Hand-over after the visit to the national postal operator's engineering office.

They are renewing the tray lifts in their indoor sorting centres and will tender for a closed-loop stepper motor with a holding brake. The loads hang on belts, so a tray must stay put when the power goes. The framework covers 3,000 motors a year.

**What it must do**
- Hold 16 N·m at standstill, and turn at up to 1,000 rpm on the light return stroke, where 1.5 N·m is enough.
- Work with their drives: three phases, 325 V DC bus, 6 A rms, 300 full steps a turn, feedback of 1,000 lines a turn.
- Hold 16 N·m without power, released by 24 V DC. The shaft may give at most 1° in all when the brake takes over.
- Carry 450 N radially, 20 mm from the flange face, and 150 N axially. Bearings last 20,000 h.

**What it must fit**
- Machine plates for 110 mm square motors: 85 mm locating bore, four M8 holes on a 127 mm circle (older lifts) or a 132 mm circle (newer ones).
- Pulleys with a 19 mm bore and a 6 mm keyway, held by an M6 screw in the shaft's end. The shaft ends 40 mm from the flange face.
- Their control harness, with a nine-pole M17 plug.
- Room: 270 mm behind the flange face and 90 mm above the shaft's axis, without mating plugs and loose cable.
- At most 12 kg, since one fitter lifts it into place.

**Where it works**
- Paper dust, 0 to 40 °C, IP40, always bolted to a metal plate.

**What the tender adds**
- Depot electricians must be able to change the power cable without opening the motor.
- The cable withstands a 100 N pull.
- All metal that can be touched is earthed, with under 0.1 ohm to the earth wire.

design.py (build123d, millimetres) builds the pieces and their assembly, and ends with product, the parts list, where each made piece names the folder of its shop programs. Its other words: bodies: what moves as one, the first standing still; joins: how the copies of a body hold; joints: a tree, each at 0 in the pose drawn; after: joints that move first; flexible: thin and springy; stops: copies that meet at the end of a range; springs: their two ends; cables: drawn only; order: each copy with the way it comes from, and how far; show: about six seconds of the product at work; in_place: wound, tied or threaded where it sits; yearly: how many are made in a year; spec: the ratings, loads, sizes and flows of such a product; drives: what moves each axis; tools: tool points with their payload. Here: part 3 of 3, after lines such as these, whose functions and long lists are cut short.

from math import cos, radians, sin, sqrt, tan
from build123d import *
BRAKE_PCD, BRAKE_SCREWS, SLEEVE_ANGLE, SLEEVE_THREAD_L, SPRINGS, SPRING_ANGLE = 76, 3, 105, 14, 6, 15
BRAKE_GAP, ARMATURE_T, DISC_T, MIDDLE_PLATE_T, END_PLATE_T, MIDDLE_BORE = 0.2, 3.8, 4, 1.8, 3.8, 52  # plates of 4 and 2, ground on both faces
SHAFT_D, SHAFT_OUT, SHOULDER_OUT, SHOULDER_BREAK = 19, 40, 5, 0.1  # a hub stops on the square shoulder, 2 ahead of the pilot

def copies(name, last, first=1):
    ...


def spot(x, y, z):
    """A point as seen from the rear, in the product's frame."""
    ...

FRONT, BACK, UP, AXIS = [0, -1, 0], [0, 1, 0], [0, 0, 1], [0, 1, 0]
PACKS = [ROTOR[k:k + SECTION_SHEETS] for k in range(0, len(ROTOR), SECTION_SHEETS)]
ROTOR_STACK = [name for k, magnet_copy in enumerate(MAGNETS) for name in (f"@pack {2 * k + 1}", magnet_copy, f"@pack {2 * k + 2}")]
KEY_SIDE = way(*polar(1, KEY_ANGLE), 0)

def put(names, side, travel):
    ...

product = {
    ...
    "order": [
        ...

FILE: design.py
        *[{"group": f"pack {k}", "steps": [{"put": pack[:1]}, *[put(name, BACK, 5) for name in pack[1:]]]} for k, pack in enumerate(PACKS, 1)],
        {"group": "rotor", "steps": [
            {"put": ["Shaft-1"]}, *[put(name, BACK, 200) for name in ROTOR_STACK], put("Rear spacer-1", BACK, 85),
            # The teeth are ground and washed, and only then magnetised, in a fixture with a coil round each magnet and the middle one reversed
            put(["Bearing inner ring-1", "Bearing outer ring-1"], FRONT, 65)]},
        put("@rotor", FRONT, 205), put("Bearing circlip-1", BACK, 62),
        {"group": "front end", "steps": [
            {"put": ["Front shield-1"]}, put("Bore ring-1", FRONT, 12), put("Bearing shim-1", BACK, 25), put("Wave washer-1", BACK, 25)]},
        put("@front end", FRONT, 70), put(copies("Tie screw", 4), FRONT, 165), put("Shaft seal-1", FRONT, 50), put("Output key-1", KEY_SIDE, 10),
        put("Hub key-1", KEY_SIDE, 10), put("Brake hub-1", BACK, 40), put("Hub circlip-1", BACK, 20),
        {"group": "brake", "steps": [  # closed under a press with a dummy hub in the discs; gap, torque and release are tested before it goes on
            {"put": ["Brake body-1"]}, put("Brake coil-1", BACK, 20), put("Brake bush-1", UP, 12), put(copies("Brake spring", SPRINGS), BACK, 20),
            put(copies("Brake shim", BRAKE_SCREWS), BACK, 10), put(copies("Brake sleeve", BRAKE_SCREWS), BACK, 10), put("Armature-1", BACK, 20),
            put("Friction disc-1", BACK, 20), put("Middle plate-1", BACK, 15), put("Friction disc-2", BACK, 15), put("End plate-1", BACK, 10),
            put(copies("Brake screw", BRAKE_SCREWS), BACK, 35), put("Brake socket-1", BACK, 10)]},
        put("@brake", BACK, 58), put(copies("Fixing screw", BRAKE_SCREWS), BACK, 65),
        {"group": "encoder wall", "steps": [{"put": ["Encoder base-1"]}, put("Dust seal-1", FRONT, 6)]},
        put("@encoder wall", BACK, 20), put(copies("Washer", 2), BACK, 20), put(copies("Base screw", 2), BACK, 25),
        {"group": "code wheel", "steps": [{"put": ["Encoder hub-1"]}, put("Code disc-1", BACK, 5)]},
        put("@code wheel", BACK, 15), put("Set screw-1", KEY_SIDE, 10),
        put("Optical module-1", [0, 0, -1], 25), put(copies("Tapping screw", 2), BACK, 20),
        {"group": "board", "steps": [{"put": ["Encoder board-1"]}, put("Board socket-1", BACK, 6)]},
        put("@board", BACK, 10), put(copies("Tapping screw", 4, 3), BACK, 12),
        put("Socket gasket-1", BACK, 10), put("Encoder cap-1", BACK, 25), put(copies("Washer", 4, 3), BACK, 25), put(copies("Encoder screw", 2), BACK, 30),
        put("O-ring-1", BACK, 70), put("Brake housing-1", BACK, 70),
        put("Connector gasket-1", UP, 5), put("Connector base-1", UP, 10), put("Connector gasket-2", UP, 5), put("Connector-1", UP, 10),
        put(copies("Connector washer", 4), UP, 15), put(copies("Connector screw", 4), UP, 25),
        # The connector comes as a tested harness, whose two plugs pass the base's tube; both go straight in from the open rear end
        put("Board plug-1", BACK, 15), put("Brake plug-1", BACK, 20),
        {"group": "cover", "steps": [{"put": ["Rear cover-1"]}, put("O-ring-2", FRONT, 6)]},
        put("@cover", BACK, 10), put(copies("Housing screw", 4), BACK, 95),
        # The power cable is clamped, earthed and spliced in the open, and is changed the same way
        put("Terminal gasket-1", UP, 5), put("Cable saddle-1", UP, 10), put("Grommet-1", UP, 12), put("Cable clamp-1", UP, 10), put(copies("Clamp screw", 2), UP, 20),
        put("Lock washer-1", UP, 15), put("Earth lug-1", UP, 15), put("Earth screw-1", UP, 20), put(copies("Splice", 3), UP, 15),
        put("Terminal housing-1", UP, 15), put(copies("Terminal screw", 2), UP, 22), put("Power plug-1", UP, 25),
    ],
    "show": [{"move": {"brake": BRAKE_GAP}, "seconds": 0.3},
             *[{"move": {"shaft": 90 * k}, "seconds": 0.5} for k in (1, 2, 3, 4)],
             {"move": {"shaft": 1080}, "seconds": 1.6}, {"move": {"shaft": 0}, "seconds": 2}, {"move": {"brake": 0}, "seconds": 0.3}],
    # volts is the phases' bus; the brake's 24 V and the encoder's 5 V come in at Connector-1
    "spec": {"grams": 10570, "volts": 325, "ip": 40,
             "mates": [["Front shield-1", "PCD 132"], ["Shaft-1", "M6"]],
             "loads": [{"on": "Shaft-1", "newtons": 450, "way": [0, 0, -1], "at": spot(0, 0, -SHAFT_OUT / 2)},
                       {"on": "Shaft-1", "newtons": 150, "way": BACK, "at": spot(0, 0, -SHAFT_OUT)},
                       {"joint": "shaft", "newton_metres": 16}]},
}
